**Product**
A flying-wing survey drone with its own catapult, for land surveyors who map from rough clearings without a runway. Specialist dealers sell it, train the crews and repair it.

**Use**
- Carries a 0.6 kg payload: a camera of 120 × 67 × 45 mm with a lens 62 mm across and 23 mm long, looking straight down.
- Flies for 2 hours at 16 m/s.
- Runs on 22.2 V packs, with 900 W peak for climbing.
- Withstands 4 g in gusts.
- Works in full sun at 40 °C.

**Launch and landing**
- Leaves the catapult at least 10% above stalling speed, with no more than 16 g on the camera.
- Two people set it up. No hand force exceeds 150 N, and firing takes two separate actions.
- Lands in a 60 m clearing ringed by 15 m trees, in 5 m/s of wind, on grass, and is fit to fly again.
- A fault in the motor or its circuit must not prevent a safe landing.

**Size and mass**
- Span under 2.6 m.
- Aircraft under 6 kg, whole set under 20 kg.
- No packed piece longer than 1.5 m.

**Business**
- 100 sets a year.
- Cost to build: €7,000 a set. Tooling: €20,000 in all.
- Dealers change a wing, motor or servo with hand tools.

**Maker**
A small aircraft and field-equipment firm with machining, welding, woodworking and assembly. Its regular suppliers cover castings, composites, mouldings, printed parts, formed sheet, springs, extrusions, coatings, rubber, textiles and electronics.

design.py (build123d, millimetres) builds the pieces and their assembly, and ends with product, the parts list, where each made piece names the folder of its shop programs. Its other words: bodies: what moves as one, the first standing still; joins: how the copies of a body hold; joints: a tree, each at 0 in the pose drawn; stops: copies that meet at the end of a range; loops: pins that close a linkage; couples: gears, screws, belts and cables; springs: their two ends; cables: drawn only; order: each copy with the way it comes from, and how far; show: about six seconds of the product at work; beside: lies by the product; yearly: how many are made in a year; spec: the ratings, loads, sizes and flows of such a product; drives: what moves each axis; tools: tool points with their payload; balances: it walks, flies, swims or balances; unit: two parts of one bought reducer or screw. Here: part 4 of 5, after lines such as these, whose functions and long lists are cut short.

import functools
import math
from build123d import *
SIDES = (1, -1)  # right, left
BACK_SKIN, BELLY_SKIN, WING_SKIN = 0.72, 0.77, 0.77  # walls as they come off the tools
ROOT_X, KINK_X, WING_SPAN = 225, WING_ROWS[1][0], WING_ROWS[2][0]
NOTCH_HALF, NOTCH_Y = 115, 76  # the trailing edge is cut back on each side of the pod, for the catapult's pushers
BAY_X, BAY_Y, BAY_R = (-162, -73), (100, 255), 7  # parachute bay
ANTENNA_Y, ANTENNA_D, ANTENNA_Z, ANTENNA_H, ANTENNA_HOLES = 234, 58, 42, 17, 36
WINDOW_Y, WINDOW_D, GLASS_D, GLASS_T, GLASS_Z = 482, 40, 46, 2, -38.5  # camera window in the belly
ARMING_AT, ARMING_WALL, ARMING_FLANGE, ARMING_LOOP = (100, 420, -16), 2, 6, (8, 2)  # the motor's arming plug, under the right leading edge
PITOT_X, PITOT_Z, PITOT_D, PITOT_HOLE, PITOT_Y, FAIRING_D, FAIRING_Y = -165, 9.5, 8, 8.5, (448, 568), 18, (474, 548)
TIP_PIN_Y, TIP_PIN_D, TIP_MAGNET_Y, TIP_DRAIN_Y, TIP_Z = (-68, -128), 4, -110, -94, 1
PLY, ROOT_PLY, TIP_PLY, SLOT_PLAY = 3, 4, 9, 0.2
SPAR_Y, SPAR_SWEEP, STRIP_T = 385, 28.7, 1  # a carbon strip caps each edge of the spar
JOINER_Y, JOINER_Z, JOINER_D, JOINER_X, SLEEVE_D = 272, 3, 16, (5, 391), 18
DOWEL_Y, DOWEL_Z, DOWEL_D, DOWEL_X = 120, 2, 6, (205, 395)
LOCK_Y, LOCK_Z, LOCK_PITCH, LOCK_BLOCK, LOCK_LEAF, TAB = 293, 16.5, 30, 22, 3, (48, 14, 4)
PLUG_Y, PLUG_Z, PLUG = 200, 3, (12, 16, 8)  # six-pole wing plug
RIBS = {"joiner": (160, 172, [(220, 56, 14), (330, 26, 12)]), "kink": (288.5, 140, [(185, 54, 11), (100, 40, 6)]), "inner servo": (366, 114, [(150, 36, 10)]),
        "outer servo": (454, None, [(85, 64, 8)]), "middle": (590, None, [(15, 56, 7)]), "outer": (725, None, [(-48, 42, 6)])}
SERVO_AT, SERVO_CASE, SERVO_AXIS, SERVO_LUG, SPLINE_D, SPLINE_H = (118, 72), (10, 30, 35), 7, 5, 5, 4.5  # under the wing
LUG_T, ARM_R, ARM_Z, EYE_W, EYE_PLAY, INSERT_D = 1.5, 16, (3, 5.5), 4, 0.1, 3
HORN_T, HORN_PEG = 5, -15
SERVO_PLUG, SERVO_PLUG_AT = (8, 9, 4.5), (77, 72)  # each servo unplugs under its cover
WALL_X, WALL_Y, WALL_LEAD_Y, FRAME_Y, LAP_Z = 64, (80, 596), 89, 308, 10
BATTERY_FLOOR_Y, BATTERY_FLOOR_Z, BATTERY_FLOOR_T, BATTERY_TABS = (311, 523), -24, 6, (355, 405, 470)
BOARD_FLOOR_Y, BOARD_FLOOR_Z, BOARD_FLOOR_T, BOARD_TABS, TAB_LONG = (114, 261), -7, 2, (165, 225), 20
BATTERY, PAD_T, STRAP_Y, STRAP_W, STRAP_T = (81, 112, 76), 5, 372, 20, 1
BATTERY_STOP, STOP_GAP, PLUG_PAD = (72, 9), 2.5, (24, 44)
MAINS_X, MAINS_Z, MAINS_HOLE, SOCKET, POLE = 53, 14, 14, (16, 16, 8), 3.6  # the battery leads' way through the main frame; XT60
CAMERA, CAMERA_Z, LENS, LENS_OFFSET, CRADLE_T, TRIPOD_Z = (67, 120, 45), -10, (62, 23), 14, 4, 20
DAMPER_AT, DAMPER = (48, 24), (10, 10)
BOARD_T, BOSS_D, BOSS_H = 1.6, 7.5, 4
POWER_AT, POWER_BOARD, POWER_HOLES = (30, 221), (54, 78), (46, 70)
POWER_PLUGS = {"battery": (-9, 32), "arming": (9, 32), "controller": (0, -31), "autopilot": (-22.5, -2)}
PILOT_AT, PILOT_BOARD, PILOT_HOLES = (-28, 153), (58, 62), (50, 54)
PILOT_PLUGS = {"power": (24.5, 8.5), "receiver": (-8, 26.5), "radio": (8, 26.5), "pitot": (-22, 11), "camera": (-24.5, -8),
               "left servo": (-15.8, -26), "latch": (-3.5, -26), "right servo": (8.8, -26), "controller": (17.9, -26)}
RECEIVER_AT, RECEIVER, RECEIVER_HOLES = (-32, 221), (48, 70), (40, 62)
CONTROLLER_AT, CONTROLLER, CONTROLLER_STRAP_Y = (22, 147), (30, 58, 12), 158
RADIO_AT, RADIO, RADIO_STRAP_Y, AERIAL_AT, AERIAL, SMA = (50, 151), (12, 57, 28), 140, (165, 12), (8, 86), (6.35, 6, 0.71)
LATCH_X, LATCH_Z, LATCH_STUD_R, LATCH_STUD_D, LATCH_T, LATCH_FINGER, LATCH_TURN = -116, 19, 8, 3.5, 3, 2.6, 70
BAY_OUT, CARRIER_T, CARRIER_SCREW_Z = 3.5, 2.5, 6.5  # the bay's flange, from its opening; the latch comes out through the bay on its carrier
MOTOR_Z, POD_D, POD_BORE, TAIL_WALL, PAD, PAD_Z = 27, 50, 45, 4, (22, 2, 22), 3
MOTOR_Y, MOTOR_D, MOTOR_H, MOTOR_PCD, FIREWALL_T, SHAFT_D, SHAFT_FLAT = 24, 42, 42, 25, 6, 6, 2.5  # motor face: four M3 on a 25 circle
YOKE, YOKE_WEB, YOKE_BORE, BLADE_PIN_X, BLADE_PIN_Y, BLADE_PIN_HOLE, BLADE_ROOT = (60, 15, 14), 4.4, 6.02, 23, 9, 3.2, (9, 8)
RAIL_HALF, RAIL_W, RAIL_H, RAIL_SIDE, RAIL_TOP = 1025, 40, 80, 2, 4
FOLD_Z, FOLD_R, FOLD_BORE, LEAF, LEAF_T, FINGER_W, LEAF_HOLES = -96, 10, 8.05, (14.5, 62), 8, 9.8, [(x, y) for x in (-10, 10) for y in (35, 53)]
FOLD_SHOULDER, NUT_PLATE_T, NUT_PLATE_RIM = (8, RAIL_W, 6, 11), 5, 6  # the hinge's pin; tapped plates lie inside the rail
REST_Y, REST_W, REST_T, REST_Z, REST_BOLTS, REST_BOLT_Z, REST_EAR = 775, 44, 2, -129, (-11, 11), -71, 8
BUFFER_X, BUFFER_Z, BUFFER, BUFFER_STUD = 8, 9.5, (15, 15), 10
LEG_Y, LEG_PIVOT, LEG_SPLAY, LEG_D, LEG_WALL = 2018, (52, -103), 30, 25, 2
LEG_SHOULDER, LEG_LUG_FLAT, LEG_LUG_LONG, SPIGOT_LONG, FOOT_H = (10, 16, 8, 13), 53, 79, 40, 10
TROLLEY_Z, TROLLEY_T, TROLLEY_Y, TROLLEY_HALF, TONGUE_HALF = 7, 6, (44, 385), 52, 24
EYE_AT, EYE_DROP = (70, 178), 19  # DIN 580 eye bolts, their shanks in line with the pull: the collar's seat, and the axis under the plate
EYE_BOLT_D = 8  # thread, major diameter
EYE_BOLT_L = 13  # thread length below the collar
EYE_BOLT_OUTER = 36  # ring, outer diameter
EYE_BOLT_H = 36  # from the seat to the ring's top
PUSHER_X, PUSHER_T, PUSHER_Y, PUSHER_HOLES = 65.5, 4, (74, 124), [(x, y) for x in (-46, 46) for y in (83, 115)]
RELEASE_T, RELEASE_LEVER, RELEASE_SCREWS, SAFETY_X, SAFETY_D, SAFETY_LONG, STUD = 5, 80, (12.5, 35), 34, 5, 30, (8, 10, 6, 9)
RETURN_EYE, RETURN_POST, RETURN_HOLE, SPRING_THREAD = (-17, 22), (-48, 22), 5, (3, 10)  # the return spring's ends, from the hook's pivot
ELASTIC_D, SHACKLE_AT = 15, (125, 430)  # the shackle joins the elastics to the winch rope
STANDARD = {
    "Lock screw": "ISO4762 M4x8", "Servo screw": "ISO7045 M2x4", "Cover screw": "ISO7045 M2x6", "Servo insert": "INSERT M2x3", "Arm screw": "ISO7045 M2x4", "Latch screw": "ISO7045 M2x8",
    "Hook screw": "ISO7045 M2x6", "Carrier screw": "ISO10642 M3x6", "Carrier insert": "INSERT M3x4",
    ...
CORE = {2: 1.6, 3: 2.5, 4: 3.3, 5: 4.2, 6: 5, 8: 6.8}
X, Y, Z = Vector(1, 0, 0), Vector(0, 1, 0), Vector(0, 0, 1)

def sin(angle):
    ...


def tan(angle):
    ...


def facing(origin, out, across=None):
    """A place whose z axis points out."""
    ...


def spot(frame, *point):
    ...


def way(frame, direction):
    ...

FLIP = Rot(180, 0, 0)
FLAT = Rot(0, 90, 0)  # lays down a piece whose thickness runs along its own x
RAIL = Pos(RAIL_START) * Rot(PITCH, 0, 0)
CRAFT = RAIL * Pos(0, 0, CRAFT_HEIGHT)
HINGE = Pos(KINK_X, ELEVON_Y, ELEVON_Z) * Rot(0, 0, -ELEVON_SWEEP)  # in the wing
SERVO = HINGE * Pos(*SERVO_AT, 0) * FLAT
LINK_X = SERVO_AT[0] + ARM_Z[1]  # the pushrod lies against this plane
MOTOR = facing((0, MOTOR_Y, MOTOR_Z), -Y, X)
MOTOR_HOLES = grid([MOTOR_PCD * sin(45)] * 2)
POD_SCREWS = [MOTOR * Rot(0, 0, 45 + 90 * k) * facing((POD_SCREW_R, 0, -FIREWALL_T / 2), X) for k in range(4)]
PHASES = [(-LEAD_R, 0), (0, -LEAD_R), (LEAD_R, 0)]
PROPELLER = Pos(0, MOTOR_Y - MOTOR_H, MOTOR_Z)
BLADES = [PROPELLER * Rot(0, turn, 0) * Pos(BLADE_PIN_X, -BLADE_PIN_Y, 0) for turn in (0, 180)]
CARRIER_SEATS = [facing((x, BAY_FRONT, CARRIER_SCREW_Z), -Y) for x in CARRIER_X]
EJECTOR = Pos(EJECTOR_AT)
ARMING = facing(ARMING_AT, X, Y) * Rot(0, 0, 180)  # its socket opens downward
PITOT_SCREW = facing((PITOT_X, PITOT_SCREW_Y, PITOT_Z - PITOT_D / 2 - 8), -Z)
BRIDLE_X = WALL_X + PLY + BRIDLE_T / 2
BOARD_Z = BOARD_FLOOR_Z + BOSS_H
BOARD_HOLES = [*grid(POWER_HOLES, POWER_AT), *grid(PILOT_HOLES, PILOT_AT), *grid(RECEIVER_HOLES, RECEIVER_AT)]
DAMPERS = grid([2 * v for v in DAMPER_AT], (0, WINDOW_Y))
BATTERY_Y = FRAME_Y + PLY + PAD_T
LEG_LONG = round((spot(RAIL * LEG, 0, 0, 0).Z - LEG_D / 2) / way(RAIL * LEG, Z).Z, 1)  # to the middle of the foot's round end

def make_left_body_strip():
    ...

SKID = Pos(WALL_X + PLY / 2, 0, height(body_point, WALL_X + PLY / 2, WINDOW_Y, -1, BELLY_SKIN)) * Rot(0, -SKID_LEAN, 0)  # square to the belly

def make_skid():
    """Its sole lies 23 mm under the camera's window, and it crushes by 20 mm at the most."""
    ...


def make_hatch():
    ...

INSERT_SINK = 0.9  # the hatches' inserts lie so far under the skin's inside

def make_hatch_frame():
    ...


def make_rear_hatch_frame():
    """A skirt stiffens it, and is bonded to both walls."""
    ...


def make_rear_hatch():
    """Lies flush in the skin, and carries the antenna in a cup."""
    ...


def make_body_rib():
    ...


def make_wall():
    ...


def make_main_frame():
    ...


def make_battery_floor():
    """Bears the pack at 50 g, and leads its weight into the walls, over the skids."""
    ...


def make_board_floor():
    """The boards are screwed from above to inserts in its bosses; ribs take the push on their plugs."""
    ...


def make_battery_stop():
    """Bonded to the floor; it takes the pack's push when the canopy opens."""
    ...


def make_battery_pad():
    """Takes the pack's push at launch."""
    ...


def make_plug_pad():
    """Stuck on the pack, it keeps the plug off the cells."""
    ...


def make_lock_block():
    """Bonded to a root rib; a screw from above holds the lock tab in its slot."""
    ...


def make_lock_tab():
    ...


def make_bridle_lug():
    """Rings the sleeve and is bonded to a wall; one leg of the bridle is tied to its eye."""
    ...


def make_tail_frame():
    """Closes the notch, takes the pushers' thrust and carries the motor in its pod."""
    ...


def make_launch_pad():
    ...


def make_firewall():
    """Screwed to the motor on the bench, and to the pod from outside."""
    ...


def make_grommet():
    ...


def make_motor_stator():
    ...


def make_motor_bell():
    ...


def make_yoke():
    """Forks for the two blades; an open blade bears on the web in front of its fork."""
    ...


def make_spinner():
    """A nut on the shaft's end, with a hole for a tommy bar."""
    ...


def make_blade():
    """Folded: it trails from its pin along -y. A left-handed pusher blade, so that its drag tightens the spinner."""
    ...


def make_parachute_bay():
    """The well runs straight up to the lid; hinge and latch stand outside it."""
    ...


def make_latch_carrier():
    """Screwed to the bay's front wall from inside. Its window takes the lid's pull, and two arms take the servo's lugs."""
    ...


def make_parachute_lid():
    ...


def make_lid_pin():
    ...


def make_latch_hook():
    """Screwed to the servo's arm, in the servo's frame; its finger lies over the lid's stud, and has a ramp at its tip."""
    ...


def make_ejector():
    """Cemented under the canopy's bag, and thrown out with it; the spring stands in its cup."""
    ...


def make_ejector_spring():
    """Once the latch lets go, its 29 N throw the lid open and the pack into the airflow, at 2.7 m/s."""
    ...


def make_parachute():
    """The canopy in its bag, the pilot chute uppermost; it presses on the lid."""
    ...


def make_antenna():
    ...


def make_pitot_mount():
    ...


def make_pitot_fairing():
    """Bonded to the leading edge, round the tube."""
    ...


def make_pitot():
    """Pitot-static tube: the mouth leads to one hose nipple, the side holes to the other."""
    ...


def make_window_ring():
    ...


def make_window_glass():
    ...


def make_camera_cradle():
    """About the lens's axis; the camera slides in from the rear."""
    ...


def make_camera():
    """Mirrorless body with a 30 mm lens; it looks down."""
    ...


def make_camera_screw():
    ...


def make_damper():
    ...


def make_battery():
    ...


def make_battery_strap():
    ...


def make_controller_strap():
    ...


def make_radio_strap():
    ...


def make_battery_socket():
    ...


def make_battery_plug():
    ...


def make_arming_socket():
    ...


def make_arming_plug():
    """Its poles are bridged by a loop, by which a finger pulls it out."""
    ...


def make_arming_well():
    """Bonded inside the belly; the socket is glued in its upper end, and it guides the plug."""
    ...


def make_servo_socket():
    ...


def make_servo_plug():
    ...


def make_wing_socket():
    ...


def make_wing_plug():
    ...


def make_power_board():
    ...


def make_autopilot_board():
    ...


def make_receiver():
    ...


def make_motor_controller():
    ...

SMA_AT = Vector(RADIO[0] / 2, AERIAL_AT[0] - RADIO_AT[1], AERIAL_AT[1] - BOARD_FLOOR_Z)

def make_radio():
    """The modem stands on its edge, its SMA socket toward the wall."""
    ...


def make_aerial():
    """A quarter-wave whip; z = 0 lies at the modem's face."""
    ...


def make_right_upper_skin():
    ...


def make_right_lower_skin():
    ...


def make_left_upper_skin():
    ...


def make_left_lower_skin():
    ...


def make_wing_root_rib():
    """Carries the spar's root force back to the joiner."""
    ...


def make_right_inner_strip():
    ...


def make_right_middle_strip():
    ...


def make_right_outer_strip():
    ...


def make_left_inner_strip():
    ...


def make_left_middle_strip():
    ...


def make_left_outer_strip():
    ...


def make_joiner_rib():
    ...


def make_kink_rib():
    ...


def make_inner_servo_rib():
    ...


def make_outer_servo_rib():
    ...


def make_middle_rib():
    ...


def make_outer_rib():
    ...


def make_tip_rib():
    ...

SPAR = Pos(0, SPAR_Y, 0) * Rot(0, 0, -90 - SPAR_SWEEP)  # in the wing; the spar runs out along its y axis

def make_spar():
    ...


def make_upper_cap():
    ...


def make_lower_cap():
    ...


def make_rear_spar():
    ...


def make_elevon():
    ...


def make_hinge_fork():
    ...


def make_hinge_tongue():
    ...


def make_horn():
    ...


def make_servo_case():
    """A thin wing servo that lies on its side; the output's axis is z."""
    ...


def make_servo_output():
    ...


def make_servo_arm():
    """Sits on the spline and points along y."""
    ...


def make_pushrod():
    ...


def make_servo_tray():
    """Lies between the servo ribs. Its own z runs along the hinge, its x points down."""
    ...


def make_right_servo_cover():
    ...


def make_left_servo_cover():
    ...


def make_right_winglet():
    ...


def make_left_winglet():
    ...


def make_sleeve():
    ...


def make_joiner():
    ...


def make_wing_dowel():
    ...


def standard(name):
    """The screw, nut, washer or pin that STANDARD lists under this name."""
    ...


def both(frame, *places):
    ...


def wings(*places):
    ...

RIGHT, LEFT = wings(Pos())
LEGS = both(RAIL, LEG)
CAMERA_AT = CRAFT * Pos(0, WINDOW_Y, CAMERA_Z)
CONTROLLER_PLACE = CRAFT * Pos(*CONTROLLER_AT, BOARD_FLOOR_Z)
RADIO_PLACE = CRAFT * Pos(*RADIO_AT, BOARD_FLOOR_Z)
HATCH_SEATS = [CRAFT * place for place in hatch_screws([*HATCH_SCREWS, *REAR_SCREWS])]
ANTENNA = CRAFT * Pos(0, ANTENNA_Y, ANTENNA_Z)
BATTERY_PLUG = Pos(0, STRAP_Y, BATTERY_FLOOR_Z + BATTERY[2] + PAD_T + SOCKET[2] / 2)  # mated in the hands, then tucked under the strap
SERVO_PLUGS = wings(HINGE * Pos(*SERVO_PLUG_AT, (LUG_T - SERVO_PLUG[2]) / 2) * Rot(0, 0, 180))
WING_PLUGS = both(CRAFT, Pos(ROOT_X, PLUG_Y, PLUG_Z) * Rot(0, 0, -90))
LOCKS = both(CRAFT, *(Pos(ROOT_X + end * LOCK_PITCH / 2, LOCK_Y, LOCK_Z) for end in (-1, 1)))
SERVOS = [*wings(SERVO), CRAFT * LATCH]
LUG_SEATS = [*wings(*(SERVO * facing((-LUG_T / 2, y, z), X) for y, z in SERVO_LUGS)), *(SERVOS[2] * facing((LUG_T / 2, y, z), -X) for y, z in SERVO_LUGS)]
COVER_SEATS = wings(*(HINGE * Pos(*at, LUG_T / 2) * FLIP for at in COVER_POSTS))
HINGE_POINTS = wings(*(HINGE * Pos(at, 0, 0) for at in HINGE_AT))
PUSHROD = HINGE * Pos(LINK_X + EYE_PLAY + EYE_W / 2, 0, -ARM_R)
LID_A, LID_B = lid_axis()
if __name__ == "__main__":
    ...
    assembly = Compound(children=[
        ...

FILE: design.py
        CRAFT * make_left_body_strip(),  # Left body strip-1
        *[place * make_skid() for place in both(CRAFT, SKID)],  # Skid
        CRAFT * make_hatch_frame(),  # Hatch frame-1
        CRAFT * make_hatch(),  # Hatch-1
        CRAFT * make_rear_hatch_frame(),  # Rear hatch frame-1
        CRAFT * make_rear_hatch(),  # Rear hatch-1
        *[place * Pos(0, 0, -INSERT_SINK) * standard("Hatch insert") for place in HATCH_SEATS],  # Hatch insert
        *[place * Pos(0, 0, BACK_SKIN) * standard("Hatch screw") for place in HATCH_SEATS],  # Hatch screw
        *[place * make_body_rib() for place in both(CRAFT, Pos(ROOT_X - ROOT_PLY / 2, 0, 0))],  # Body rib
        *[place * make_wall() for place in both(CRAFT, Pos(WALL_X + PLY / 2, 0, 0))],  # Wall
        CRAFT * Pos(0, FRAME_Y, 0) * make_main_frame(),  # Main frame-1
        CRAFT * Pos(0, 0, BATTERY_FLOOR_Z) * make_battery_floor(),  # Battery floor-1
        CRAFT * Pos(0, 0, BOARD_FLOOR_Z) * make_board_floor(),  # Board floor-1
        CRAFT * facing((-ROOT_X, JOINER_Y, JOINER_Z), X) * make_sleeve(),  # Sleeve-1
        *[place * make_lock_block() for place in LOCKS],  # Lock block
        *[place * make_lock_tab() for place in both(CRAFT, Pos(ROOT_X, LOCK_Y, LOCK_Z))],  # Lock tab
        *[place * Pos(0, 0, LOCK_LEAF) * standard("Lock screw") for place in LOCKS],  # Lock screw
        *[place * make_bridle_lug() for place in both(CRAFT, Pos(BRIDLE_X, 0, 0))],  # Bridle lug
        CRAFT * make_tail_frame(),  # Tail frame-1
        *[place * make_launch_pad() for place in both(CRAFT, facing((PUSHER_X - PUSHER_T / 2, NOTCH_Y, PAD_Z), -Y, X))],  # Launch pad
        CRAFT * MOTOR * make_firewall(),  # Firewall-1
        *[CRAFT * MOTOR * Pos(*at) * make_grommet() for at in PHASES],  # Grommet
        CRAFT * MOTOR * make_motor_stator(),  # Motor stator-1
        CRAFT * MOTOR * make_motor_bell(),  # Motor bell-1
        *[CRAFT * MOTOR * Pos(*at, -FIREWALL_T) * FLIP * standard("Motor screw") for at in MOTOR_HOLES],  # Motor screw
        *[CRAFT * place * standard("Pod screw") for place in POD_SCREWS],  # Pod screw
        CRAFT * PROPELLER * make_yoke(),  # Yoke-1
        CRAFT * PROPELLER * Pos(0, -YOKE[1] / 2, SHAFT_FLAT + 4) * standard("Yoke screw"),  # Yoke screw-1
        CRAFT * MOTOR * Pos(0, 0, MOTOR_H + YOKE[1]) * make_spinner(),  # Spinner-1
        *[CRAFT * place * make_blade() for place in BLADES],  # Blade
        *[CRAFT * place * Pos(0, 0, YOKE[2] / 2) * standard("Blade screw") for place in BLADES],  # Blade screw
        *[CRAFT * place * Pos(0, 0, -YOKE[2] / 2) * FLIP * standard("Blade nut") for place in BLADES],  # Blade nut
        CRAFT * make_parachute_bay(),  # Parachute bay-1
        CRAFT * make_parachute(),  # Parachute-1
        CRAFT * make_ejector(),  # Ejector-1
        CRAFT * EJECTOR * make_ejector_spring(),  # Ejector spring-1
        CRAFT * make_parachute_lid(),  # Parachute lid-1
        CRAFT * facing(LID_A, LID_B - LID_A) * make_lid_pin(),  # Lid pin-1
        CRAFT * make_latch_carrier(),  # Latch carrier-1
        *[CRAFT * seat * standard("Carrier insert") for seat in CARRIER_SEATS],  # Carrier insert
        *[CRAFT * seat * Pos(0, 0, CARRIER_T) * standard("Carrier screw") for seat in CARRIER_SEATS],  # Carrier screw
        SERVOS[2] * Pos(0, 0, ARM_Z[1]) * make_latch_hook(),  # Latch hook-1
        SERVOS[2] * Pos(0, 0, ARM_Z[1] + LATCH_T) * standard("Latch screw"),  # Latch screw-1
        SERVOS[2] * Pos(ARM_R, 0, ARM_Z[1] + LATCH_T) * standard("Hook screw"),  # Hook screw-1
        ANTENNA * make_antenna(),  # Antenna-1
        *[ANTENNA * Pos(side * ANTENNA_HOLES / 2, 0, -3) * FLIP * standard("Antenna screw") for side in SIDES],  # Antenna screw
        CRAFT * make_pitot_mount(),  # Pitot mount-1
        CRAFT * facing((PITOT_X, PITOT_Y[0], PITOT_Z), Y, X) * make_pitot(),  # Pitot-1
        CRAFT * PITOT_SCREW * Pos(0, 0, -2) * standard("Pitot insert"),  # Pitot insert-1
        CRAFT * PITOT_SCREW * standard("Pitot screw"),  # Pitot screw-1
        CRAFT * make_pitot_fairing(),  # Pitot fairing-1
        CRAFT * make_window_ring(),  # Window ring-1
        CRAFT * Pos(0, WINDOW_Y, GLASS_Z) * make_window_glass(),  # Window glass-1
        *[CRAFT * Pos(*at, BATTERY_FLOOR_Z) * make_damper() for at in DAMPERS],  # Damper
        *[CRAFT * Pos(*at, BATTERY_FLOOR_Z - BATTERY_FLOOR_T) * FLIP * standard("Damper screw") for at in DAMPERS],  # Damper screw
        CAMERA_AT * make_camera_cradle(),  # Camera cradle-1
        *[CRAFT * Pos(*at, CAMERA_Z) * standard("Cradle screw") for at in DAMPERS],  # Cradle screw
        CAMERA_AT * make_camera(),  # Camera-1
        CAMERA_AT * facing((CAMERA[0] / 2 + CRADLE_T, 0, TRIPOD_Z), X) * make_camera_screw(),  # Camera thumb screw-1
        CRAFT * Pos(0, BATTERY_Y, BATTERY_FLOOR_Z) * make_battery(),  # Battery-1
        CRAFT * facing((0, FRAME_Y + PLY, 8), Y, X) * make_battery_pad(),  # Battery pad-1
        CRAFT * Pos(0, BATTERY_Y + BATTERY[1] + STOP_GAP + BATTERY_STOP[1] / 2, BATTERY_FLOOR_Z) * make_battery_stop(),  # Battery stop-1
        CRAFT * Pos(0, STRAP_Y, BATTERY_FLOOR_Z) * make_battery_strap(),  # Battery strap-1
        CRAFT * Pos(0, STRAP_Y, BATTERY_FLOOR_Z + BATTERY[2]) * make_plug_pad(),  # Plug pad-1
        CRAFT * BATTERY_PLUG * make_battery_socket(),  # Battery socket-1
        CRAFT * BATTERY_PLUG * make_battery_plug(),  # Battery plug-1
        CRAFT * make_arming_well(),  # Arming well-1
        CRAFT * ARMING * make_arming_socket(),  # Arming socket-1
        CRAFT * ARMING * make_arming_plug(),  # Arming plug-1
        *[CRAFT * Pos(*at, BOARD_Z) * standard("Board insert") for at in BOARD_HOLES],  # Board insert
        CRAFT * Pos(*POWER_AT, BOARD_Z) * make_power_board(),  # Power board-1
        CRAFT * Pos(*PILOT_AT, BOARD_Z) * make_autopilot_board(),  # Autopilot board-1
        CRAFT * Pos(*RECEIVER_AT, BOARD_Z) * make_receiver(),  # Receiver-1
        *[CRAFT * Pos(*at, BOARD_Z + BOARD_T) * standard("Board screw") for at in BOARD_HOLES],  # Board screw
        CONTROLLER_PLACE * make_motor_controller(),  # Motor controller-1
        CRAFT * Pos(CONTROLLER_AT[0], CONTROLLER_STRAP_Y, BOARD_FLOOR_Z) * make_controller_strap(),  # Controller strap-1
        RADIO_PLACE * make_radio(),  # Radio-1
        RADIO_PLACE * facing(SMA_AT, X) * make_aerial(),  # Aerial-1
        CRAFT * Pos(RADIO_AT[0], RADIO_STRAP_Y, BOARD_FLOOR_Z) * make_radio_strap(),  # Radio strap-1
        *[place * make_wing_socket() for place in WING_PLUGS],  # Wing socket
        *[place * make_wing_plug() for place in WING_PLUGS],  # Wing plug
        RIGHT * make_right_lower_skin(),  # Right lower skin-1
        LEFT * make_left_lower_skin(),  # Left lower skin-1
        RIGHT * make_right_upper_skin(),  # Right upper skin-1
        LEFT * make_left_upper_skin(),  # Left upper skin-1
        RIGHT * make_right_inner_strip(),  # Right inner strip-1
        RIGHT * make_right_middle_strip(),  # Right middle strip-1
        RIGHT * make_right_outer_strip(),  # Right outer strip-1
        LEFT * make_left_inner_strip(),  # Left inner strip-1
        LEFT * make_left_middle_strip(),  # Left middle strip-1
        LEFT * make_left_outer_strip(),  # Left outer strip-1
        *[place * make_wing_root_rib() for place in both(CRAFT, Pos(ROOT_X + ROOT_PLY / 2, 0, 0))],  # Wing root rib
        *[place * make_joiner_rib() for place in wings(Pos(RIBS["joiner"][0], 0, 0))],  # Joiner rib
        *[place * make_kink_rib() for place in wings(Pos(RIBS["kink"][0], 0, 0))],  # Kink rib
        *[place * make_inner_servo_rib() for place in wings(Pos(RIBS["inner servo"][0], 0, 0))],  # Inner servo rib
        *[place * make_outer_servo_rib() for place in wings(Pos(RIBS["outer servo"][0], 0, 0))],  # Outer servo rib
        *[place * make_middle_rib() for place in wings(Pos(RIBS["middle"][0], 0, 0))],  # Middle rib
        *[place * make_outer_rib() for place in wings(Pos(RIBS["outer"][0], 0, 0))],  # Outer rib
        *[place * make_tip_rib() for place in wings(Pos(WING_SPAN - TIP_PLY / 2, 0, 0))],  # Tip rib
        *[place * make_spar() for place in wings(SPAR)],  # Spar
        *[place * make_upper_cap() for place in wings(SPAR)],  # Upper cap
        *[place * make_lower_cap() for place in wings(SPAR)],  # Lower cap
        *[place * make_rear_spar() for place in wings(HINGE * FLAT)],  # Rear spar
        *[place * make_joiner() for place in both(CRAFT, facing((JOINER_X[0], JOINER_Y, JOINER_Z), X))],  # Joiner
        *[place * make_wing_dowel() for place in both(CRAFT, facing((DOWEL_X[0], DOWEL_Y, DOWEL_Z), X))],  # Wing dowel
        *[place * make_elevon() for place in wings(HINGE * FLAT)],  # Elevon
        *[place * make_hinge_fork() for place in HINGE_POINTS],  # Hinge fork
        *[place * make_hinge_tongue() for place in HINGE_POINTS],  # Hinge tongue
        *[place * make_horn() for place in wings(HINGE * Pos(LINK_X - HORN_T / 2, 0, 0))],  # Horn
        *[place * make_servo_tray() for place in wings(HINGE * Pos(0, 0, (LUG_T + PLY) / 2) * FLAT)],  # Servo tray
        *[place * make_servo_case() for place in SERVOS],  # Servo case
        *[place * make_servo_output() for place in SERVOS],  # Servo output
        *[place * make_servo_socket() for place in SERVO_PLUGS],  # Servo socket
        *[place * make_servo_plug() for place in SERVO_PLUGS],  # Servo plug
        *[place * standard("Servo insert") for place in (*LUG_SEATS, *COVER_SEATS)],  # Servo insert
        *[place * Pos(0, 0, LUG_T) * standard("Servo screw") for place in LUG_SEATS],  # Servo screw
        *[place * make_servo_arm() for place in (*wings(SERVO * Rot(0, 0, -90)), SERVOS[2] * Rot(0, 0, -90))],  # Servo arm
        *[place * standard("Arm screw") for place in wings(SERVO * Pos(0, 0, ARM_Z[1]))],  # Arm screw
        *[place * make_pushrod() for place in wings(PUSHROD)],  # Pushrod
        *[place * standard("Link screw") for place in wings(*(PUSHROD * facing((EYE_W / 2 + EYE_PLAY, y, 0), X) for y in (SERVO_AT[1], 0)))],  # Link screw
        *[place * standard("Link nut") for place in wings(*(PUSHROD * facing((-EYE_W / 2 - EYE_PLAY - lug, y, 0), -X) for y, lug in ((SERVO_AT[1], ARM_Z[1] - ARM_Z[0]), (0, HORN_T))))],  # Link nut
        RIGHT * make_right_servo_cover(),  # Right servo cover-1
        LEFT * make_left_servo_cover(),  # Left servo cover-1
        *[place * Pos(0, 0, 3) * standard("Cover screw") for place in COVER_SEATS],  # Cover screw
        RIGHT * Pos(WING_SPAN, 0, 0) * make_right_winglet(),  # Right winglet-1
        LEFT * Pos(-WING_SPAN, 0, 0) * make_left_winglet(),  # Left winglet-1
        *[place * standard("Winglet pin") for place in wings(*(facing((WING_SPAN - 10, y, TIP_Z), X) for y in TIP_PIN_Y))],  # Winglet pin
        *[place * standard("Magnet") for place in wings(*(facing((WING_SPAN, TIP_MAGNET_Y, TIP_Z), X * end) for end in (-1, 1)))],  # Magnet
    ])


# ---- The product
def copies(names, *numbers):
    """Each of the pieces named, with each of the numbers."""
    return [f"{name}-{k}" for name in names.split(", ") for k in numbers or (1,)]


def nth(index, count):
    """The numbers of the copies in the first (1), second (2), ... set of so many."""
    return range((index - 1) * count + 1, index * count + 1)


def xyz(vector):
    return [round(v, 4) for v in vector]


def made(names, material, finish, **more):
    return {name: {"folder": name.lower().replace(" ", "_"), "material": material, "finish": finish, **more} for name in names.split(", ")}


def bought(what, material, finish, grams, *threads, **more):
    return {"bought": what, "material": material, "finish": finish, "grams": grams, **({"threads": list(threads)} if threads else {}), **more}


def thread(d, start, end, male=False, pitch=None):
    return {"male": male, "d": d, "pitch": pitch or round(d - CORE[d], 2) + 0.05 * (d == 8), "from": list(start), "to": list(end)}


def joined(how, first, others):
    return [[first, other, how] for other in others]


def paired(how, first, second, *numbers):
    return [[f"{first}-{k}", f"{second}-{k}", how] for k in numbers]


def joint(name, kind, on, frame, axis, travel=None, moves=None, **more):
    return {"name": name, "type": kind, "on": on, "moves": moves or name, "at": xyz(frame.position), "axis": xyz(way(frame, axis)), **({"range": list(travel)} if travel else {}), **more}


def stop(name, at, *between):
    return {"joint": name, "at": at, "between": list(between)}


def put(what, frame=None, *moves, **more):
    """A step of the assembly; the moves lead from the place outward."""
    step = {"put": [what] if isinstance(what, str) else what, **more}
    if len(moves) == 1:
        return {**step, "from": xyz(way(frame, moves[0]).normalized()), "travel": round(Vector(moves[0]).length, 1)}
    return {**step, "path": [xyz(way(frame, move)) for move in moves]} if moves else step


def group(name, *steps):
    return {"group": name, "steps": list(steps)}


def cable(d, finish, *runs):
    """Each run is a body, a frame and points in that frame."""
    points = [(body, spot(frame, *point)) for body, frame, *points in runs for point in points]
    ahead = lambda k: points[min(k + 1, len(points) - 1)][1] - points[max(k - 1, 0)][1]
    return {"d": d, "finish": finish, "through": [[body, xyz(point), xyz(ahead(k).normalized())] for k, (body, point) in enumerate(points)]}


def lead(d, finish, *points):
    return cable(d, finish, ("aircraft", CRAFT, *points))


def three_cores(*runs):
    """A flat lead: ground, supply and signal lie side by side."""
    cores = [(cable(1.3, f"{colour} plastic", *runs), way(CRAFT, (Y + Z) * 0.95 * k)) for k, colour in zip((-1, 0, 1), ("brown", "red", "orange"))]
    return [{**core, "through": [[body, xyz(Vector(at) + shift), heading] for body, at, heading in core["through"]]} for core, shift in cores]


HANDS = ((1, "right", 1), (2, "left", -1))  # number, name, side
WHITE, BLACK, ANODISED, STEEL, CARBON = "white plastic", "black plastic", "black anodised", "stainless steel", "#1c1c1e plastic"
SERVO_NAME = "digital wing servo 30 x 10 x 35, metal gears 300:1, potentiometer, 6 V 1.5 A, 0.7 N m"
MOTOR_NAME = "brushless outrunner motor 3520, 400 rpm/V, 22 V 900 W, two ball bearings"
WINCH_NAME = "hand winch 250 kg with 3:1 gearbox and load brake"
RIB_NAMES = "Joiner rib, Kink rib, Inner servo rib, Outer servo rib, Middle rib, Outer rib"
FOLD_SPAN, FOLD_DROP = RAIL_HALF - REST_Y - REST_W / 2, FOLD_Z - REST_Z
FOLD_ANGLE = round(180 - math.degrees(math.atan2(FOLD_DROP, FOLD_SPAN) - math.asin((-RAIL_H - FOLD_Z) / math.hypot(FOLD_DROP, FOLD_SPAN))), 2)
LEG_FOLD = round(90 + math.degrees(math.asin((LEG_PIVOT[0] - RAIL_W / 2 - LEG_D / 2) / sin(LEG_SPLAY) / LEG_LONG)), 2)
CATCH_TURN, FOOT_PLATE_TURN, TAKE_OFF = 347, 127, 900
# Launch: first the stakes are driven in; two through the foot take 880 N of recoil, and one through each leg 110 N of lift.
# With the trolley hooked and pinned, two people stretch the elastics over the pulleys one by one, with about 100 N each, and the winch draws their shackle back to the rail rest, with 60 N at the crank.
# Their six strands then have 2.1 times their free length and hold 840 J; trolley and aircraft, 6.5 kg together, reach about 15 m/s, 1.23 times the stalling speed.
# The arming plug goes in last; the safety pin is drawn by its tether, from outside the propeller's disc, and 50 N on the lanyard fires.
# The braking ropes come taut after 1480 mm and stop the trolley within 100 mm, 70 mm short of the buffers; should they part, the second pair comes taut after 1510 mm and stops it about 30 mm short. The nose cap holds about 10 kN.
LAUNCH_NEWTONS = 900  # the elastics' pull on the cocked trolley, an estimate


def tray_inserts(k):
    return copies("Servo insert", *nth(k, 2), *nth(k + 3, 2))


def strips(hand):
    return [f"{hand.capitalize()} {which} strip-1" for which in ("inner", "middle", "outer")]


def wing_steps(k, hand, side):
    wing, hinge, servo, out, skin = RIGHT if side > 0 else LEFT, wings(HINGE)[k - 1], SERVOS[k - 1], X * side, hand.capitalize()
    points = nth(k, 3)
    return [group(f"{hand} wing",
                  put(f"{skin} lower skin-1"),
                  put(strips(hand), wing, Z * 30), put(f"Lower cap-{k}", wing, Z * 30), put(copies(RIB_NAMES, k), wing, Z * 40),
                  put(f"Spar-{k}", wing, Z * 50), put(f"Upper cap-{k}", wing, Z * 30),
                  put(f"Tip rib-{k}", wing, Z * 30),
                  put(f"Magnet-{2 * k - 1}", wing, out * 10),
                  group(f"{hand} root", put(f"Wing root rib-{k}"), put(f"Lock block-{2 * k}", CRAFT, out * 20), put(f"Wing plug-{k}", CRAFT, out * 30)),
                  put(f"@{hand} root", wing, (Y * tan(SPAR_SWEEP) - out) * 30),
                  put(copies("Joiner, Wing dowel", k), CRAFT, out * -200),
                  group(f"{hand} tray", put(f"Servo tray-{k}"), put([*tray_inserts(k), f"Servo socket-{k}"], wing, Z * -10)),
                  put(f"@{hand} tray", wing, Z * 30),
                  group(f"{hand} elevon",
                        put(f"Elevon-{k}"),
                        *[put(copies("Hinge fork, Hinge tongue", point), hinge, Y * 20) for point in points],
                        put(f"Rear spar-{k}", hinge, Y * 20)),
                  put(f"@{hand} elevon", wing, Z * 50), put(f"Horn-{k}", hinge, Z * -15),
                  put(f"{skin} upper skin-1", wing, Z * 60),
                  group(f"{hand} servo", put(copies("Servo case, Servo output", k)), put(f"Servo arm-{k}", servo, Z * 10), put(f"Arm screw-{k}", servo, Z * 10)),
                  put(f"@{hand} servo", wing, Z * -30),
                  put(copies("Servo screw", *nth(k, 2)), wing, Z * -20), put(f"Servo plug-{k}", hinge, Y * -7, Z * -20),
                  put(f"{skin} servo cover-1", wing, Z * -30),
                  put(copies("Cover screw", *nth(k, 2)), wing, Z * -20),
                  put(f"Pushrod-{k}", hinge, Z * -20),
                  put(copies("Link screw", *nth(k, 2)), hinge, out * 16), put(copies("Link nut", *nth(k, 2)), hinge, out * -8),
                  group(f"{hand} winglet", put(f"{skin} winglet-1"), put([*copies("Winglet pin", *nth(k, 2)), f"Magnet-{2 * k}"], wing, out * -15)),
                  put(f"@{hand} winglet", wing, out * 20)),
            put(f"Lock tab-{k}", CRAFT, out * 30),
            put(f"Lock screw-{2 * k - 1}", CRAFT, Z * 25),
            put(f"@{hand} wing", CRAFT, out * 240),
            put(f"Lock screw-{2 * k}", CRAFT, Z * 25)]


def pulley_steps(k, hand, side):
    out, rings = X * side, "Pulley inner ring, Pulley outer ring"
    return [put(f"Short spacer-{k}", RAIL, out * 70),
            group(f"{hand} pulley", put(f"Pulley-{k}"), put(copies(rings, 2 * k - 1), RAIL, out * -10), put(f"Long spacer-{k}", RAIL, out * 60), put(copies(rings, 2 * k), RAIL, out * 10)),
            put(f"@{hand} pulley", RAIL, out * 65),
            put(f"Pulley screw-{k}", RAIL, out * 20)]


def leg_steps(k, hand, side):
    leg, out = LEGS[k - 1], X * side
    return [group(f"{hand} leg", put(f"Leg-{k}"), put(f"Leg lug-{k}", leg, Z * 50), put(f"Leg foot-{k}", leg, Z * -30)),
            put(f"@{hand} leg", leg, out * 40), put(f"Leg washer-{k}", leg, out * 10), put(f"Leg pivot-{k}", leg, out * 35)]


def wheel_steps(k):
    return [group(f"wheel {k}", put(f"Wheel-{k}"), put(copies("Wheel inner ring, Wheel outer ring", k), RAIL, Z * -15), put(f"Wheel circlip-{k}", RAIL, Z * -10),
                  put(f"Wheel screw-{k}", RAIL, Z * -35), put(f"Wheel spacer-{k}", RAIL, Z * 30)),
            put(f"@wheel {k}", RAIL, Z * -30), put(f"Wheel washer-{k}", RAIL, Z * 15), put(f"Wheel nut-{k}", RAIL, Z * 15)]


def eye_steps(k):
    return [group(f"eye {k}", put(f"Eye bracket-{k}"), put(f"Eye bolt-{k}", RAIL, Y * 20), put(f"Eye nut-{k}", RAIL, Y * -15)),
            put(f"@eye {k}", RAIL, Z * -20), put(copies("Bracket screw", *nth(k, 2)), RAIL, Z * 25), put(copies("Bracket nut", *nth(k, 2)), RAIL, Z * -15)]

def wing_joins(k, hand, side):
    skins = copies(f"{hand.capitalize()} lower skin, {hand.capitalize()} upper skin")
    inside = [*copies(f"{RIB_NAMES}, Wing root rib, Tip rib, Rear spar", k), *strips(hand)]
    return [*(join for skin in skins for join in joined("glue", skin, inside)), [*skins, "glue"],
            *joined("glue", f"Spar-{k}", copies(f"{RIB_NAMES}, Wing root rib, Lower cap, Upper cap", k)), [skins[0], f"Lower cap-{k}", "glue"], [skins[1], f"Upper cap-{k}", "glue"],
            *joined("glue", f"Wing root rib-{k}", [*copies("Joiner, Wing dowel, Wing plug", k), f"Lock block-{2 * k}"]),
            *joined("glue", f"Joiner rib-{k}", copies("Joiner, Wing dowel", k)),
            *joined("glue", f"Servo tray-{k}", copies("Inner servo rib, Outer servo rib, Servo socket", k)), [f"Servo plug-{k}", f"Servo socket-{k}", "press"],
            *joined("press", f"Servo tray-{k}", tray_inserts(k)),
            *joined("glue", f"Rear spar-{k}", copies("Hinge fork", *nth(k, 3))),
            *joined("glue", f"Elevon-{k}", [*copies("Hinge tongue", *nth(k, 3)), f"Horn-{k}"]),
            *joined("glue", f"{hand.capitalize()} winglet-1", [*copies("Winglet pin", *nth(k, 2)), f"Magnet-{2 * k}"]),
            [f"Tip rib-{k}", f"Magnet-{2 * k - 1}", "glue"], [*copies("Magnet", *nth(k, 2)), "magnet"],
            *joined("glue", f"Body rib-{k}", ["Sleeve-1", "Main frame-1", f"Lock block-{2 * k - 1}", f"Wing socket-{k}"]),
            *joined("glue", f"Wall-{k}", [*copies("Main frame, Tail frame, Battery floor, Board floor, Rear hatch frame, Sleeve"), f"Bridle lug-{k}"]),
            ["Lower shell-1", f"Skid-{k}", "glue"], ["Tail frame-1", f"Launch pad-{k}", "glue"]]


def pin(plug_name, board_at=PILOT_AT, plugs=PILOT_PLUGS, dx=0, dy=0, z=0):
    """A point over one of a board's connectors."""
    return board_at[0] + plugs[plug_name][0] + dx, board_at[1] + plugs[plug_name][1] + dy, BOARD_Z + BOARD_T + z


def power_leads(pole, finish):
    """One pole from the pack to the power board and on to the motor controller, and one core of the arming loop."""
    p, (x, y, z), top = POLE * pole, ARMING_AT, BATTERY_PLUG.position.Z
    post = lambda name, up, dy=0: pin(name, POWER_AT, POWER_PLUGS, p, dy, up)
    front = BATTERY_Y + BATTERY[1]
    return [lead(5.2, finish, (p, front, top - 21), (p, front + 16, top - 13), (p, front + 2, top), (p, STRAP_Y + SOCKET[1], top)),
            lead(5.2, finish, (p, STRAP_Y - SOCKET[1], top), (18, 341 + p, top - 3), (39, 338 + p, 55.5), (47, 334 + p, 44), (MAINS_X + 0.8 * p, 326, 22), (MAINS_X + 0.8 * p, FRAME_Y + PLY / 2, MAINS_Z), (42 + p, 292, 20), (24 + p, 276, 30), post("battery", 24, 5), post("battery", 0)),
            lead(5.2, "red rubber", (x, y + p, z + SOCKET[1]), (x, y + p - 8, 16 + p), (97, 370, 14 + p), (94, FRAME_Y + PLY / 2, 8 + p), (84, 292 + p, 22), (WALL_X + PLY / 2, 289 + p, 27), (47 + p, 276, 33), post("arming", 25, 5), post("arming", 0)),
            lead(5.2, finish, post("controller", 0), post("controller", 20, -3), (CONTROLLER_AT[0] + 3 + p, 177, 20), (CONTROLLER_AT[0] + p, 172.5, BOARD_FLOOR_Z + CONTROLLER[2]))]


def bridle(bight, *leg):
    """One leg, from the pack out over the body to its eye."""
    return cable(2.5, "white fabric", ("ejector", CRAFT, (BAY_X[1] - 8, BAY_Y[0] + 24, 16)), ("aircraft", CRAFT, (BAY_X[1] - 3, BAY_Y[0] + 25, 29), *bight, *leg))


def servo_leads(k, hand, side):
    name, flip = f"{hand} servo", lambda *points: [(side * x, y, z) for x, y, z in points]
    x, y, _ = pin(name)
    ribs = [(*RIBS[rib][:2], z) for rib, z in (("joiner", 1.8), ("kink", 1.8), ("inner servo", 0))]
    inside = flip((48, WALL_LEAD_Y + 1, 3), (WALL_X + PLY / 2, WALL_LEAD_Y, PLUG_Z), (150, WALL_LEAD_Y, 2), (180, 112, 2), (186, 176, PLUG_Z), (198, 197, PLUG_Z), (ROOT_X - PLUG[0], PLUG_Y, PLUG_Z))
    return [*three_cores(("aircraft", CRAFT, pin(name), pin(name, dy=-4, z=14), (x + side * 6, y - 22, 8), *inside)),
            *three_cores(("aircraft", CRAFT, *flip((ROOT_X + PLUG[0], PLUG_Y, PLUG_Z))), ("aircraft", RIGHT if side > 0 else LEFT, *flip((60, 195, 2), *ribs)),
                         ("aircraft", SERVO_PLUGS[k - 1], (side * 9, -SERVO_PLUG[1] - 2, -1), (0, -SERVO_PLUG[1], 0))),
            *three_cores(("aircraft", SERVO_PLUGS[k - 1], (0, SERVO_PLUG[1], 0), (0, SERVO_PLUG[1] + 7, -1), (side * -5, SERVO_PLUG[1] + 8, -3)), ("aircraft", SERVOS[k - 1], (side * 2.2, -SERVO_AXIS, 6 - SERVO_CASE[2])))]


def elastic(lane, right, left):
    y = EYE_AT[1] + EYE_BOLT_H - EYE_BOLT_OUTER / 2
    eye = lambda side: ("trolley", RAIL, (side * EYE_AT[0], y + 7 * lane, TROLLEY_Z - EYE_DROP), (side * (EYE_AT[0] + 14), y + 15 * lane, -52))
    bow = [(SHACKLE_AT[0] + side * 50, SHACKLE_AT[1] + 30 + 14 * lane, 30 + 8 * abs(lane)) for side in SIDES]
    return cable(ELASTIC_D, "#d8402a rubber", eye(1), ("stand", Pos(), *right, bow[0], (SHACKLE_AT[0], SHACKLE_AT[1] + 6 + 8 * lane, 22 + 8 * abs(lane)), bow[1], *left), eye(-1)[:2] + eye(-1)[:1:-1])


product = {
    "name": "Flying-wing survey drone on its catapult",
    "yearly": 100,
    "balances": True,  # it flies
    "pieces": {
        **made("Upper shell, Lower shell, Hatch, Right upper skin, Right lower skin, Left upper skin, Left lower skin", "ASA", WHITE),
        **made("Tail frame, Hatch frame, Rear hatch frame, Rear hatch, Window ring, Pitot mount, Pitot fairing, Lock block, Right winglet, Left winglet, Right servo cover, Left servo cover", "PA12", "white paint"),
        **made(", ".join(f"{hand} {which} strip" for hand in ("Right", "Left") for which in ("body", "inner", "middle", "outer")), "PA12", WHITE),
        **made("Parachute bay, Parachute lid, Ejector, Arming well, Latch carrier, Board floor, Servo tray, Camera cradle, Rear saddle, Front saddle", "PA12", BLACK),
        **made(f"Body rib, Wall, Main frame, Battery floor, Battery stop, Wing root rib, {RIB_NAMES}, Tip rib, Spar", "plywood", "plywood"),
        **made("Elevon, Rear spar", "cedar", "white paint"),
        **made("Battery pad, Plug pad, Skid", "foam", "dark grey foam"),
        **made("Power board, Autopilot board", "FR4", "green plastic"),
        **made("Bridle lug", "aluminium 6061-T6", "white paint"),
        **made("Lock tab, Launch pad, Firewall, Spinner, Short spacer, Long spacer, Crush tube, Wheel spacer, Bobbin, Latch hook", "aluminium 6061-T6", "aluminium"),
        **made("Yoke, Hinge leaf, Leg head, Leg lug, Leg, Nose cap, Register, Cheek, Release block, Trolley plate, Foot plate", "aluminium 6061-T6", ANODISED),
        **made("Rear rail, Front rail", "aluminium 6063-T6", ANODISED),
        **made("Post, Foot, Winch plate", "aluminium 6061-T6", "black paint"),
        **made("Pusher, Rail rest", "aluminium 5052-H32", ANODISED),
        **made("Middle lock, Wheel, Lid pin, Leaf nut, Head nut, Block nut, Return spring, Ejector spring", "stainless steel 304", STEEL),
        **made("Release hook", "stainless steel 420", STEEL),
        **made("Pulley axle", "alloy steel 42CrMo4", "blackened steel"),
        **made("Pulley, Fairlead", "acetal (POM)", BLACK),
        **made("Seat", "ASA", CARBON),
        **made("Eye bracket", "aluminium 6061-T6", ANODISED),
        **{name: {"bought": size} for name, size in STANDARD.items()},
        **{f"{name} {part} ring": {"bought": f"BEARING {size}"} for name, size in (("Wheel", 626), ("Pulley", 6801)) for part in ("inner", "outer")},
        "Motor stator": bought(MOTOR_NAME, "aluminium", "dark grey paint", 120, *(thread(3, (*at, 0), (*at, 6)) for at in MOTOR_HOLES)),
        "Motor bell": bought(MOTOR_NAME, "steel", "dark grey paint", 90, thread(SHAFT_D, (0, 0, MOTOR_H + YOKE[1] - 1), (0, 0, MOTOR_H + YOKE[1] + 9), True)),
        "Blade": bought("folding propeller blade 13 x 8, 8 mm root, carbon", "carbon fibre", CARBON, 9),
        "Motor controller": bought("brushless speed controller 6S 26 V 60 A with brake", "aluminium", "#27282b paint", 50),
        "Battery": bought("lithium polymer battery 6S2P 22.2 V 12.6 Ah with protection and thermistor", "plastic", "#2b4a8b plastic", 1400),
        **dict.fromkeys(("Battery socket", "Arming socket"), bought("XT60 socket 60 A", "PA6", "yellow plastic", 4)),
        "Arming plug": bought("XT60 arming plug 60 A, bridged, with pull loop", "PA6", "red plastic", 8),
        "Servo socket": bought("three-pole keyed servo socket 3 A", "PA6", BLACK, 0.5),
        "Servo plug": bought("three-pole keyed servo plug 3 A", "PA6", BLACK, 0.5),
        "Battery plug": bought("XT60 plug 60 A", "PA6", "yellow plastic", 4),
        "Wing socket": bought("six-pole keyed socket 10 A", "PA6", "green plastic", 2),
        "Wing plug": bought("six-pole keyed plug 10 A", "PA6", "green plastic", 2),
        "Battery strap": bought("hook-and-loop strap 20 x 350", "fabric", "black fabric", 6, flexible=True),
        **dict.fromkeys(("Controller strap", "Radio strap"), bought("hook-and-loop strap 20 x 150", "fabric", "black fabric", 3, flexible=True)),
        "Grommet": bought("silicone grommet 9 x 7", "silicone", "black rubber", 0.1),
        "Receiver": bought("L1/L2 GNSS receiver module with event input, 5 V 0.3 A", "FR4", "#1f6b3a plastic", 28),
        "Antenna": bought("L1/L2 GNSS survey antenna 58 mm", "ABS", "#303033 plastic", 55, *(thread(3, (side * ANTENNA_HOLES / 2, 0, 0), (side * ANTENNA_HOLES / 2, 0, 7)) for side in SIDES)),
        "Radio": bought("868 MHz radio modem with SMA socket, 5 V 0.8 A", "aluminium", "#55585c paint", 22, thread(SMA[0], SMA_AT, SMA_AT + X * SMA[1], True, SMA[2])),
        "Aerial": bought("868 MHz whip aerial, SMA", "PVC", BLACK, 8, thread(SMA[0], (0, 0, 0.5), (0, 0, SMA[1]), pitch=SMA[2])),
        "Pitot": bought("pitot-static tube 8 x 120, 5 mm probe, two hose nipples", "aluminium", "aluminium", 8),
        "Camera": bought("24.3 MP APS-C camera with 30 mm lens and its own battery", "PC", BLACK, 480, thread(6.35, (CAMERA[0] / 2, 0, TRIPOD_Z), (CAMERA[0] / 2 - 7, 0, TRIPOD_Z), pitch=1.27)),
        "Camera thumb screw": bought("camera thumb screw 1/4-20 x 9", "stainless steel 304", STEEL, 5, thread(6.35, (0, 0, 0), (0, 0, -9), True, 1.27)),
        "Damper": bought("rubber bobbin mount 10 x 10, M3 female", "rubber", "black rubber", 1.5, thread(3, (0, 0, 0), (0, 0, 4)), thread(3, (0, 0, DAMPER[1]), (0, 0, DAMPER[1] - 4.6))),
        "Window glass": bought("coated optical glass disc 46 x 2", "glass", "clear", 8),
        "Parachute": bought("parachute 3 m2 with pilot chute, ripstop nylon, press-packed in its bag", "fabric", "#e0581e fabric", 190),
        "Servo case": bought(SERVO_NAME, "aluminium", "#8a1f24 paint", 25),
        "Servo output": bought(SERVO_NAME, "steel", STEEL, 1.3, thread(2, (0, 0, SPLINE_H), (0, 0, -1))),
        "Servo arm": bought("splined servo arm 16 mm", "aluminium", "aluminium", 1, thread(2, (0, ARM_R, ARM_Z[1]), (0, ARM_R, ARM_Z[0]))),
        "Horn": bought("glue-in control horn 16 mm, M2", "PA6-GF30", WHITE, 1.5, thread(2, (HORN_T / 2, 0, -ARM_R), (-HORN_T / 2, 0, -ARM_R))),
        "Pushrod": bought("M2 pushrod with two rod ends, 72 mm", "steel", STEEL, 3),
        "Hinge fork": bought("hinge point 3 x 26", "PA6", WHITE, 0.1),
        "Hinge tongue": bought("hinge point 3 x 26", "PA6", WHITE, 0.1),
        "Sleeve": bought("carbon tube 18 x 16.1", "carbon fibre", CARBON, 35),
        "Joiner": bought("carbon tube 16 x 14", "carbon fibre", CARBON, 28),
        **dict.fromkeys(("Upper cap", "Lower cap"), bought("pultruded carbon strip 3 x 1", "carbon fibre", CARBON, 4.5)),
        "Wing dowel": bought("carbon rod 6", "carbon fibre", CARBON, 8),
        "Winch frame": bought(WINCH_NAME, "mild steel S235", "black paint", 622),
        "Winch drum": bought(WINCH_NAME, "mild steel S235", "black paint", 1083),
        "Winch crank": bought(WINCH_NAME, "mild steel S235", "black paint", 810),
        "Winch cover": bought(WINCH_NAME, "PP", BLACK, 23),
        "Shackle": bought("wide D shackle 8 mm", "stainless steel 316", STEEL, 110),
        "Fixed leaf": bought("butt hinge 40 x 40", "stainless steel 304", STEEL, 11),
        "Moving leaf": bought("butt hinge 40 x 40", "stainless steel 304", STEEL, 9),
        "Leg foot": bought("ribbed rubber tube plug 25", "rubber", "black rubber", 18),
        "Foot cap": bought("ribbed plug for square tube 40 x 40 x 3", "TPE", BLACK, 8),
        "Buffer": bought("rubber buffer 15 x 15, M4 stud", "rubber", "black rubber", 5, thread(4, (0, 0, 0), (0, 0, -BUFFER_STUD), True)),
        "Eye bolt": bought("eye bolt DIN580 M8, 140 kg, stainless A2", "stainless steel 304", STEEL, 47, thread(EYE_BOLT_D, (0, 0, -EYE_BOLT_L), (0, 0, 0), True)),
        "Wheel circlip": bought("bore circlip DIN 472 19 x 1, groove 20 x 1.1", "spring steel", "blackened steel", 0.8, flexible=True),
        "Fairlead circlip": bought("shaft circlip DIN 471 18 x 1.2, groove 17 x 1.3", "spring steel", "blackened steel", 1.1, flexible=True),
        "Leg pivot": bought("shoulder screw 10 x 16, M8, ISO 7379, 12.9", "alloy steel 42CrMo4", "blackened steel", 24, thread(LEG_SHOULDER[2], (0, 0, 0), (0, 0, -LEG_SHOULDER[3]), True)),
        "Release stud": bought("shoulder screw 8 x 10, M6, 12.9", "alloy steel 42CrMo4", "blackened steel", 11, thread(STUD[2], (0, 0, 0), (0, 0, -STUD[3]), True)),
        "Fold bolt": bought("shoulder screw 8 x 40, M6, ISO 7379, 12.9", "alloy steel 42CrMo4", "blackened steel", 23, thread(FOLD_SHOULDER[2], (0, 0, 0), (0, 0, -FOLD_SHOULDER[3]), True)),
        **{f"Roller {part} ring": bought("sealed needle track roller NATR6-PP, 6 x 19 x 12, 4.6 kN static", "bearing steel 100Cr6", "steel", grams) for part, grams in (("inner", 7), ("outer", 13))},
        "Spring post": bought("grooved spring anchor M3 x 8", "stainless steel 304", STEEL, 1.1, thread(SPRING_THREAD[0], (0, 0, 0), (0, 0, 2 - SPRING_THREAD[1]), True)),
        "Stake": bought("ground stake 12 x 250", "aluminium 7075-T6", ANODISED, 80),
        "Safety pin": bought("detent pin 5 x 25 with ring", "stainless steel 304", "#1f6fc4 paint", 8),
        "Leg lock pin": bought("detent pin 12 x 165 with ring", "stainless steel 304", "#c0281e paint", 170),
    },
    "bodies": {
        "stand": ["Rear rail-1"],
        "front rail": [*copies("Front rail, Catch washer, Pulley axle, Leg head, Head nut, Nose cap"), *copies("Hinge leaf, Leaf nut, Catch screw, Catch nut", 2), *copies("Leaf screw", *nth(2, 4)),
                       *copies("Short spacer, Long spacer, Pulley screw, Head screw, Leg pivot, Leg washer, Cap screw, Cap nut, Buffer", 1, 2), *copies("Pulley inner ring", *nth(1, 4))],
        "middle lock": ["Middle lock-1"],
        "leg lock": ["Leg lock pin-1"],
        "foot plate": ["Foot plate-1", *copies("Moving leaf", 1, 2), *copies("Foot hinge screw", *nth(2, 4))],
        "drum": ["Winch drum-1"],
        "crank": ["Winch crank-1"],
        "release": ["Release hook-1"],
        "safety": ["Safety pin-1"],
        "trolley": [*copies("Trolley plate, Pusher, Rear saddle, Front saddle, Seat, Roller inner ring, Roller screw"), *copies("Eye bracket, Eye bolt, Eye nut", 1, 2),
                    *copies("Wheel inner ring, Wheel spacer, Wheel screw, Wheel washer, Wheel nut, Bracket pin, Bracket screw, Bracket nut, Pusher screw, Saddle insert, Saddle screw", *nth(1, 4))],
        "roller": ["Roller outer ring-1"],
        **{f"wheel {k}": copies("Wheel, Wheel outer ring, Wheel circlip", k) for k in nth(1, 4)},
        "aircraft": [*copies("Lower shell, Upper shell, Hatch frame, Hatch, Rear hatch frame, Rear hatch, Main frame, Battery floor, Board floor, Sleeve, Tail frame, Firewall, Motor stator"),
                     *copies("Parachute bay, Ejector spring, Lid pin, Latch carrier, Antenna, Pitot mount, Pitot fairing, Pitot, Pitot insert, Pitot screw, Window ring, Window glass, Camera cradle, Camera, Camera thumb screw"),
                     *copies("Right body strip, Left body strip, Arming well, Arming socket, Arming plug, Battery, Plug pad, Battery socket, Battery plug"), *strips("right"), *strips("left"),
                     *copies("Battery pad, Battery stop, Battery strap, Power board, Autopilot board, Receiver, Motor controller, Controller strap, Radio, Aerial, Radio strap"),
                     *copies("Right lower skin, Left lower skin, Right upper skin, Left upper skin, Right servo cover, Left servo cover, Right winglet, Left winglet"),
                     *copies("Body rib, Wall, Lock tab, Bridle lug, Launch pad, Antenna screw, Carrier insert, Carrier screw, Skid, Wing socket, Wing plug, Servo socket, Servo plug", 1, 2),
                     *copies(f"{RIB_NAMES}, Wing root rib, Tip rib, Spar, Upper cap, Lower cap, Rear spar, Joiner, Wing dowel, Servo tray", 1, 2), *copies("Servo case, Grommet", 1, 2, 3),
                     *copies("Lock block, Lock screw, Motor screw, Pod screw, Damper, Damper screw, Cradle screw, Cover screw, Winglet pin, Magnet", *nth(1, 4)),
                     *copies("Hinge fork, Servo screw, Hatch insert, Hatch screw", *nth(1, 6)), *copies("Servo insert", *nth(1, 10)), *copies("Board insert, Board screw", *nth(1, 12))],
        "propeller": [*copies("Motor bell, Yoke, Yoke screw, Spinner"), *copies("Blade screw, Blade nut", 1, 2)],
        "latch": [*copies("Servo output, Servo arm", 3), *copies("Latch hook, Latch screw, Hook screw")],
        "lid": ["Parachute lid-1"],
        "ejector": copies("Ejector, Parachute"),
        **{name: members for k, hand, _ in HANDS for name, members in {
            f"{hand} pulley": [f"Pulley-{k}", *copies("Pulley outer ring", *nth(k, 2))],
            f"{hand} leg": copies("Leg lug, Leg, Leg foot", k),
            f"{hand} blade": [f"Blade-{k}"],
            f"{hand} servo": [*copies("Servo output, Servo arm, Arm screw", k), *copies("Link screw, Link nut", 2 * k - 1)],
            f"{hand} pushrod": [f"Pushrod-{k}"],
            f"{hand} elevon": [*copies("Elevon, Horn", k), *copies("Hinge tongue", *nth(k, 3)), *copies("Link screw, Link nut", 2 * k)]}.items()},
    },
    "joins": [
        *joined("weld", "Post-1", ["Foot-1", "Winch plate-1"]), *joined("press", "Foot-1", copies("Foot cap", 1, 2)), ["Fairlead-1", "Post-1", "press"], ["Release stop-1", "Release block-1", "press"],
        *paired("glue", "Leg lug", "Leg", 1, 2), *paired("press", "Leg foot", "Leg", 1, 2),
        *paired("press", "Wheel outer ring", "Wheel", *nth(1, 4)), *(join for k in (1, 2) for join in joined("press", f"Pulley-{k}", copies("Pulley outer ring", *nth(k, 2)))),
        *joined("press", "Trolley plate-1", copies("Bracket pin", *nth(1, 4))),
        *joined("glue", "Seat-1", copies("Rear saddle, Front saddle")),
        *joined("press", "Rear saddle-1", copies("Saddle insert", 1, 2)), *joined("press", "Front saddle-1", copies("Saddle insert", 3, 4)),
        *(join for shell in copies("Lower shell, Upper shell") for join in joined("glue", shell, [*copies("Body rib, Wall", 1, 2), *copies("Main frame, Tail frame, Parachute bay, Right body strip, Left body strip")])),
        *joined("glue", "Lower shell-1", copies("Upper shell, Window ring, Pitot mount, Arming well")),
        *joined("glue", "Upper shell-1", copies("Hatch frame, Rear hatch frame, Pitot fairing")),
        *joined("press", "Hatch frame-1", copies("Hatch insert", 1, 2, 3)), *joined("press", "Rear hatch frame-1", copies("Hatch insert", 4, 5, 6)), *joined("press", "Board floor-1", copies("Board insert", *nth(1, 12))),
        *joined("press", "Parachute bay-1", copies("Carrier insert", 1, 2)), *joined("press", "Latch carrier-1", copies("Servo insert", 5, 6)), *joined("press", "Firewall-1", copies("Grommet", 1, 2, 3)),
        ["Window glass-1", "Window ring-1", "glue"], ["Pitot insert-1", "Pitot mount-1", "press"], ["Lid pin-1", "Parachute bay-1", "glue"],
        ["Ejector spring-1", "Parachute bay-1", "glue"], ["Parachute-1", "Ejector-1", "glue"], ["Arming socket-1", "Arming well-1", "glue"], ["Arming plug-1", "Arming socket-1", "press"],
        ["Battery pad-1", "Main frame-1", "glue"], ["Plug pad-1", "Battery-1", "glue"], ["Battery stop-1", "Battery floor-1", "glue"], ["Battery plug-1", "Battery socket-1", "press"],
        *joined("tie", "Battery strap-1", copies("Battery, Battery socket, Battery floor")), *joined("tie", "Controller strap-1", copies("Motor controller, Board floor")), *joined("tie", "Radio strap-1", copies("Radio, Board floor")),
        *(join for hand in HANDS for join in wing_joins(*hand)),
    ],
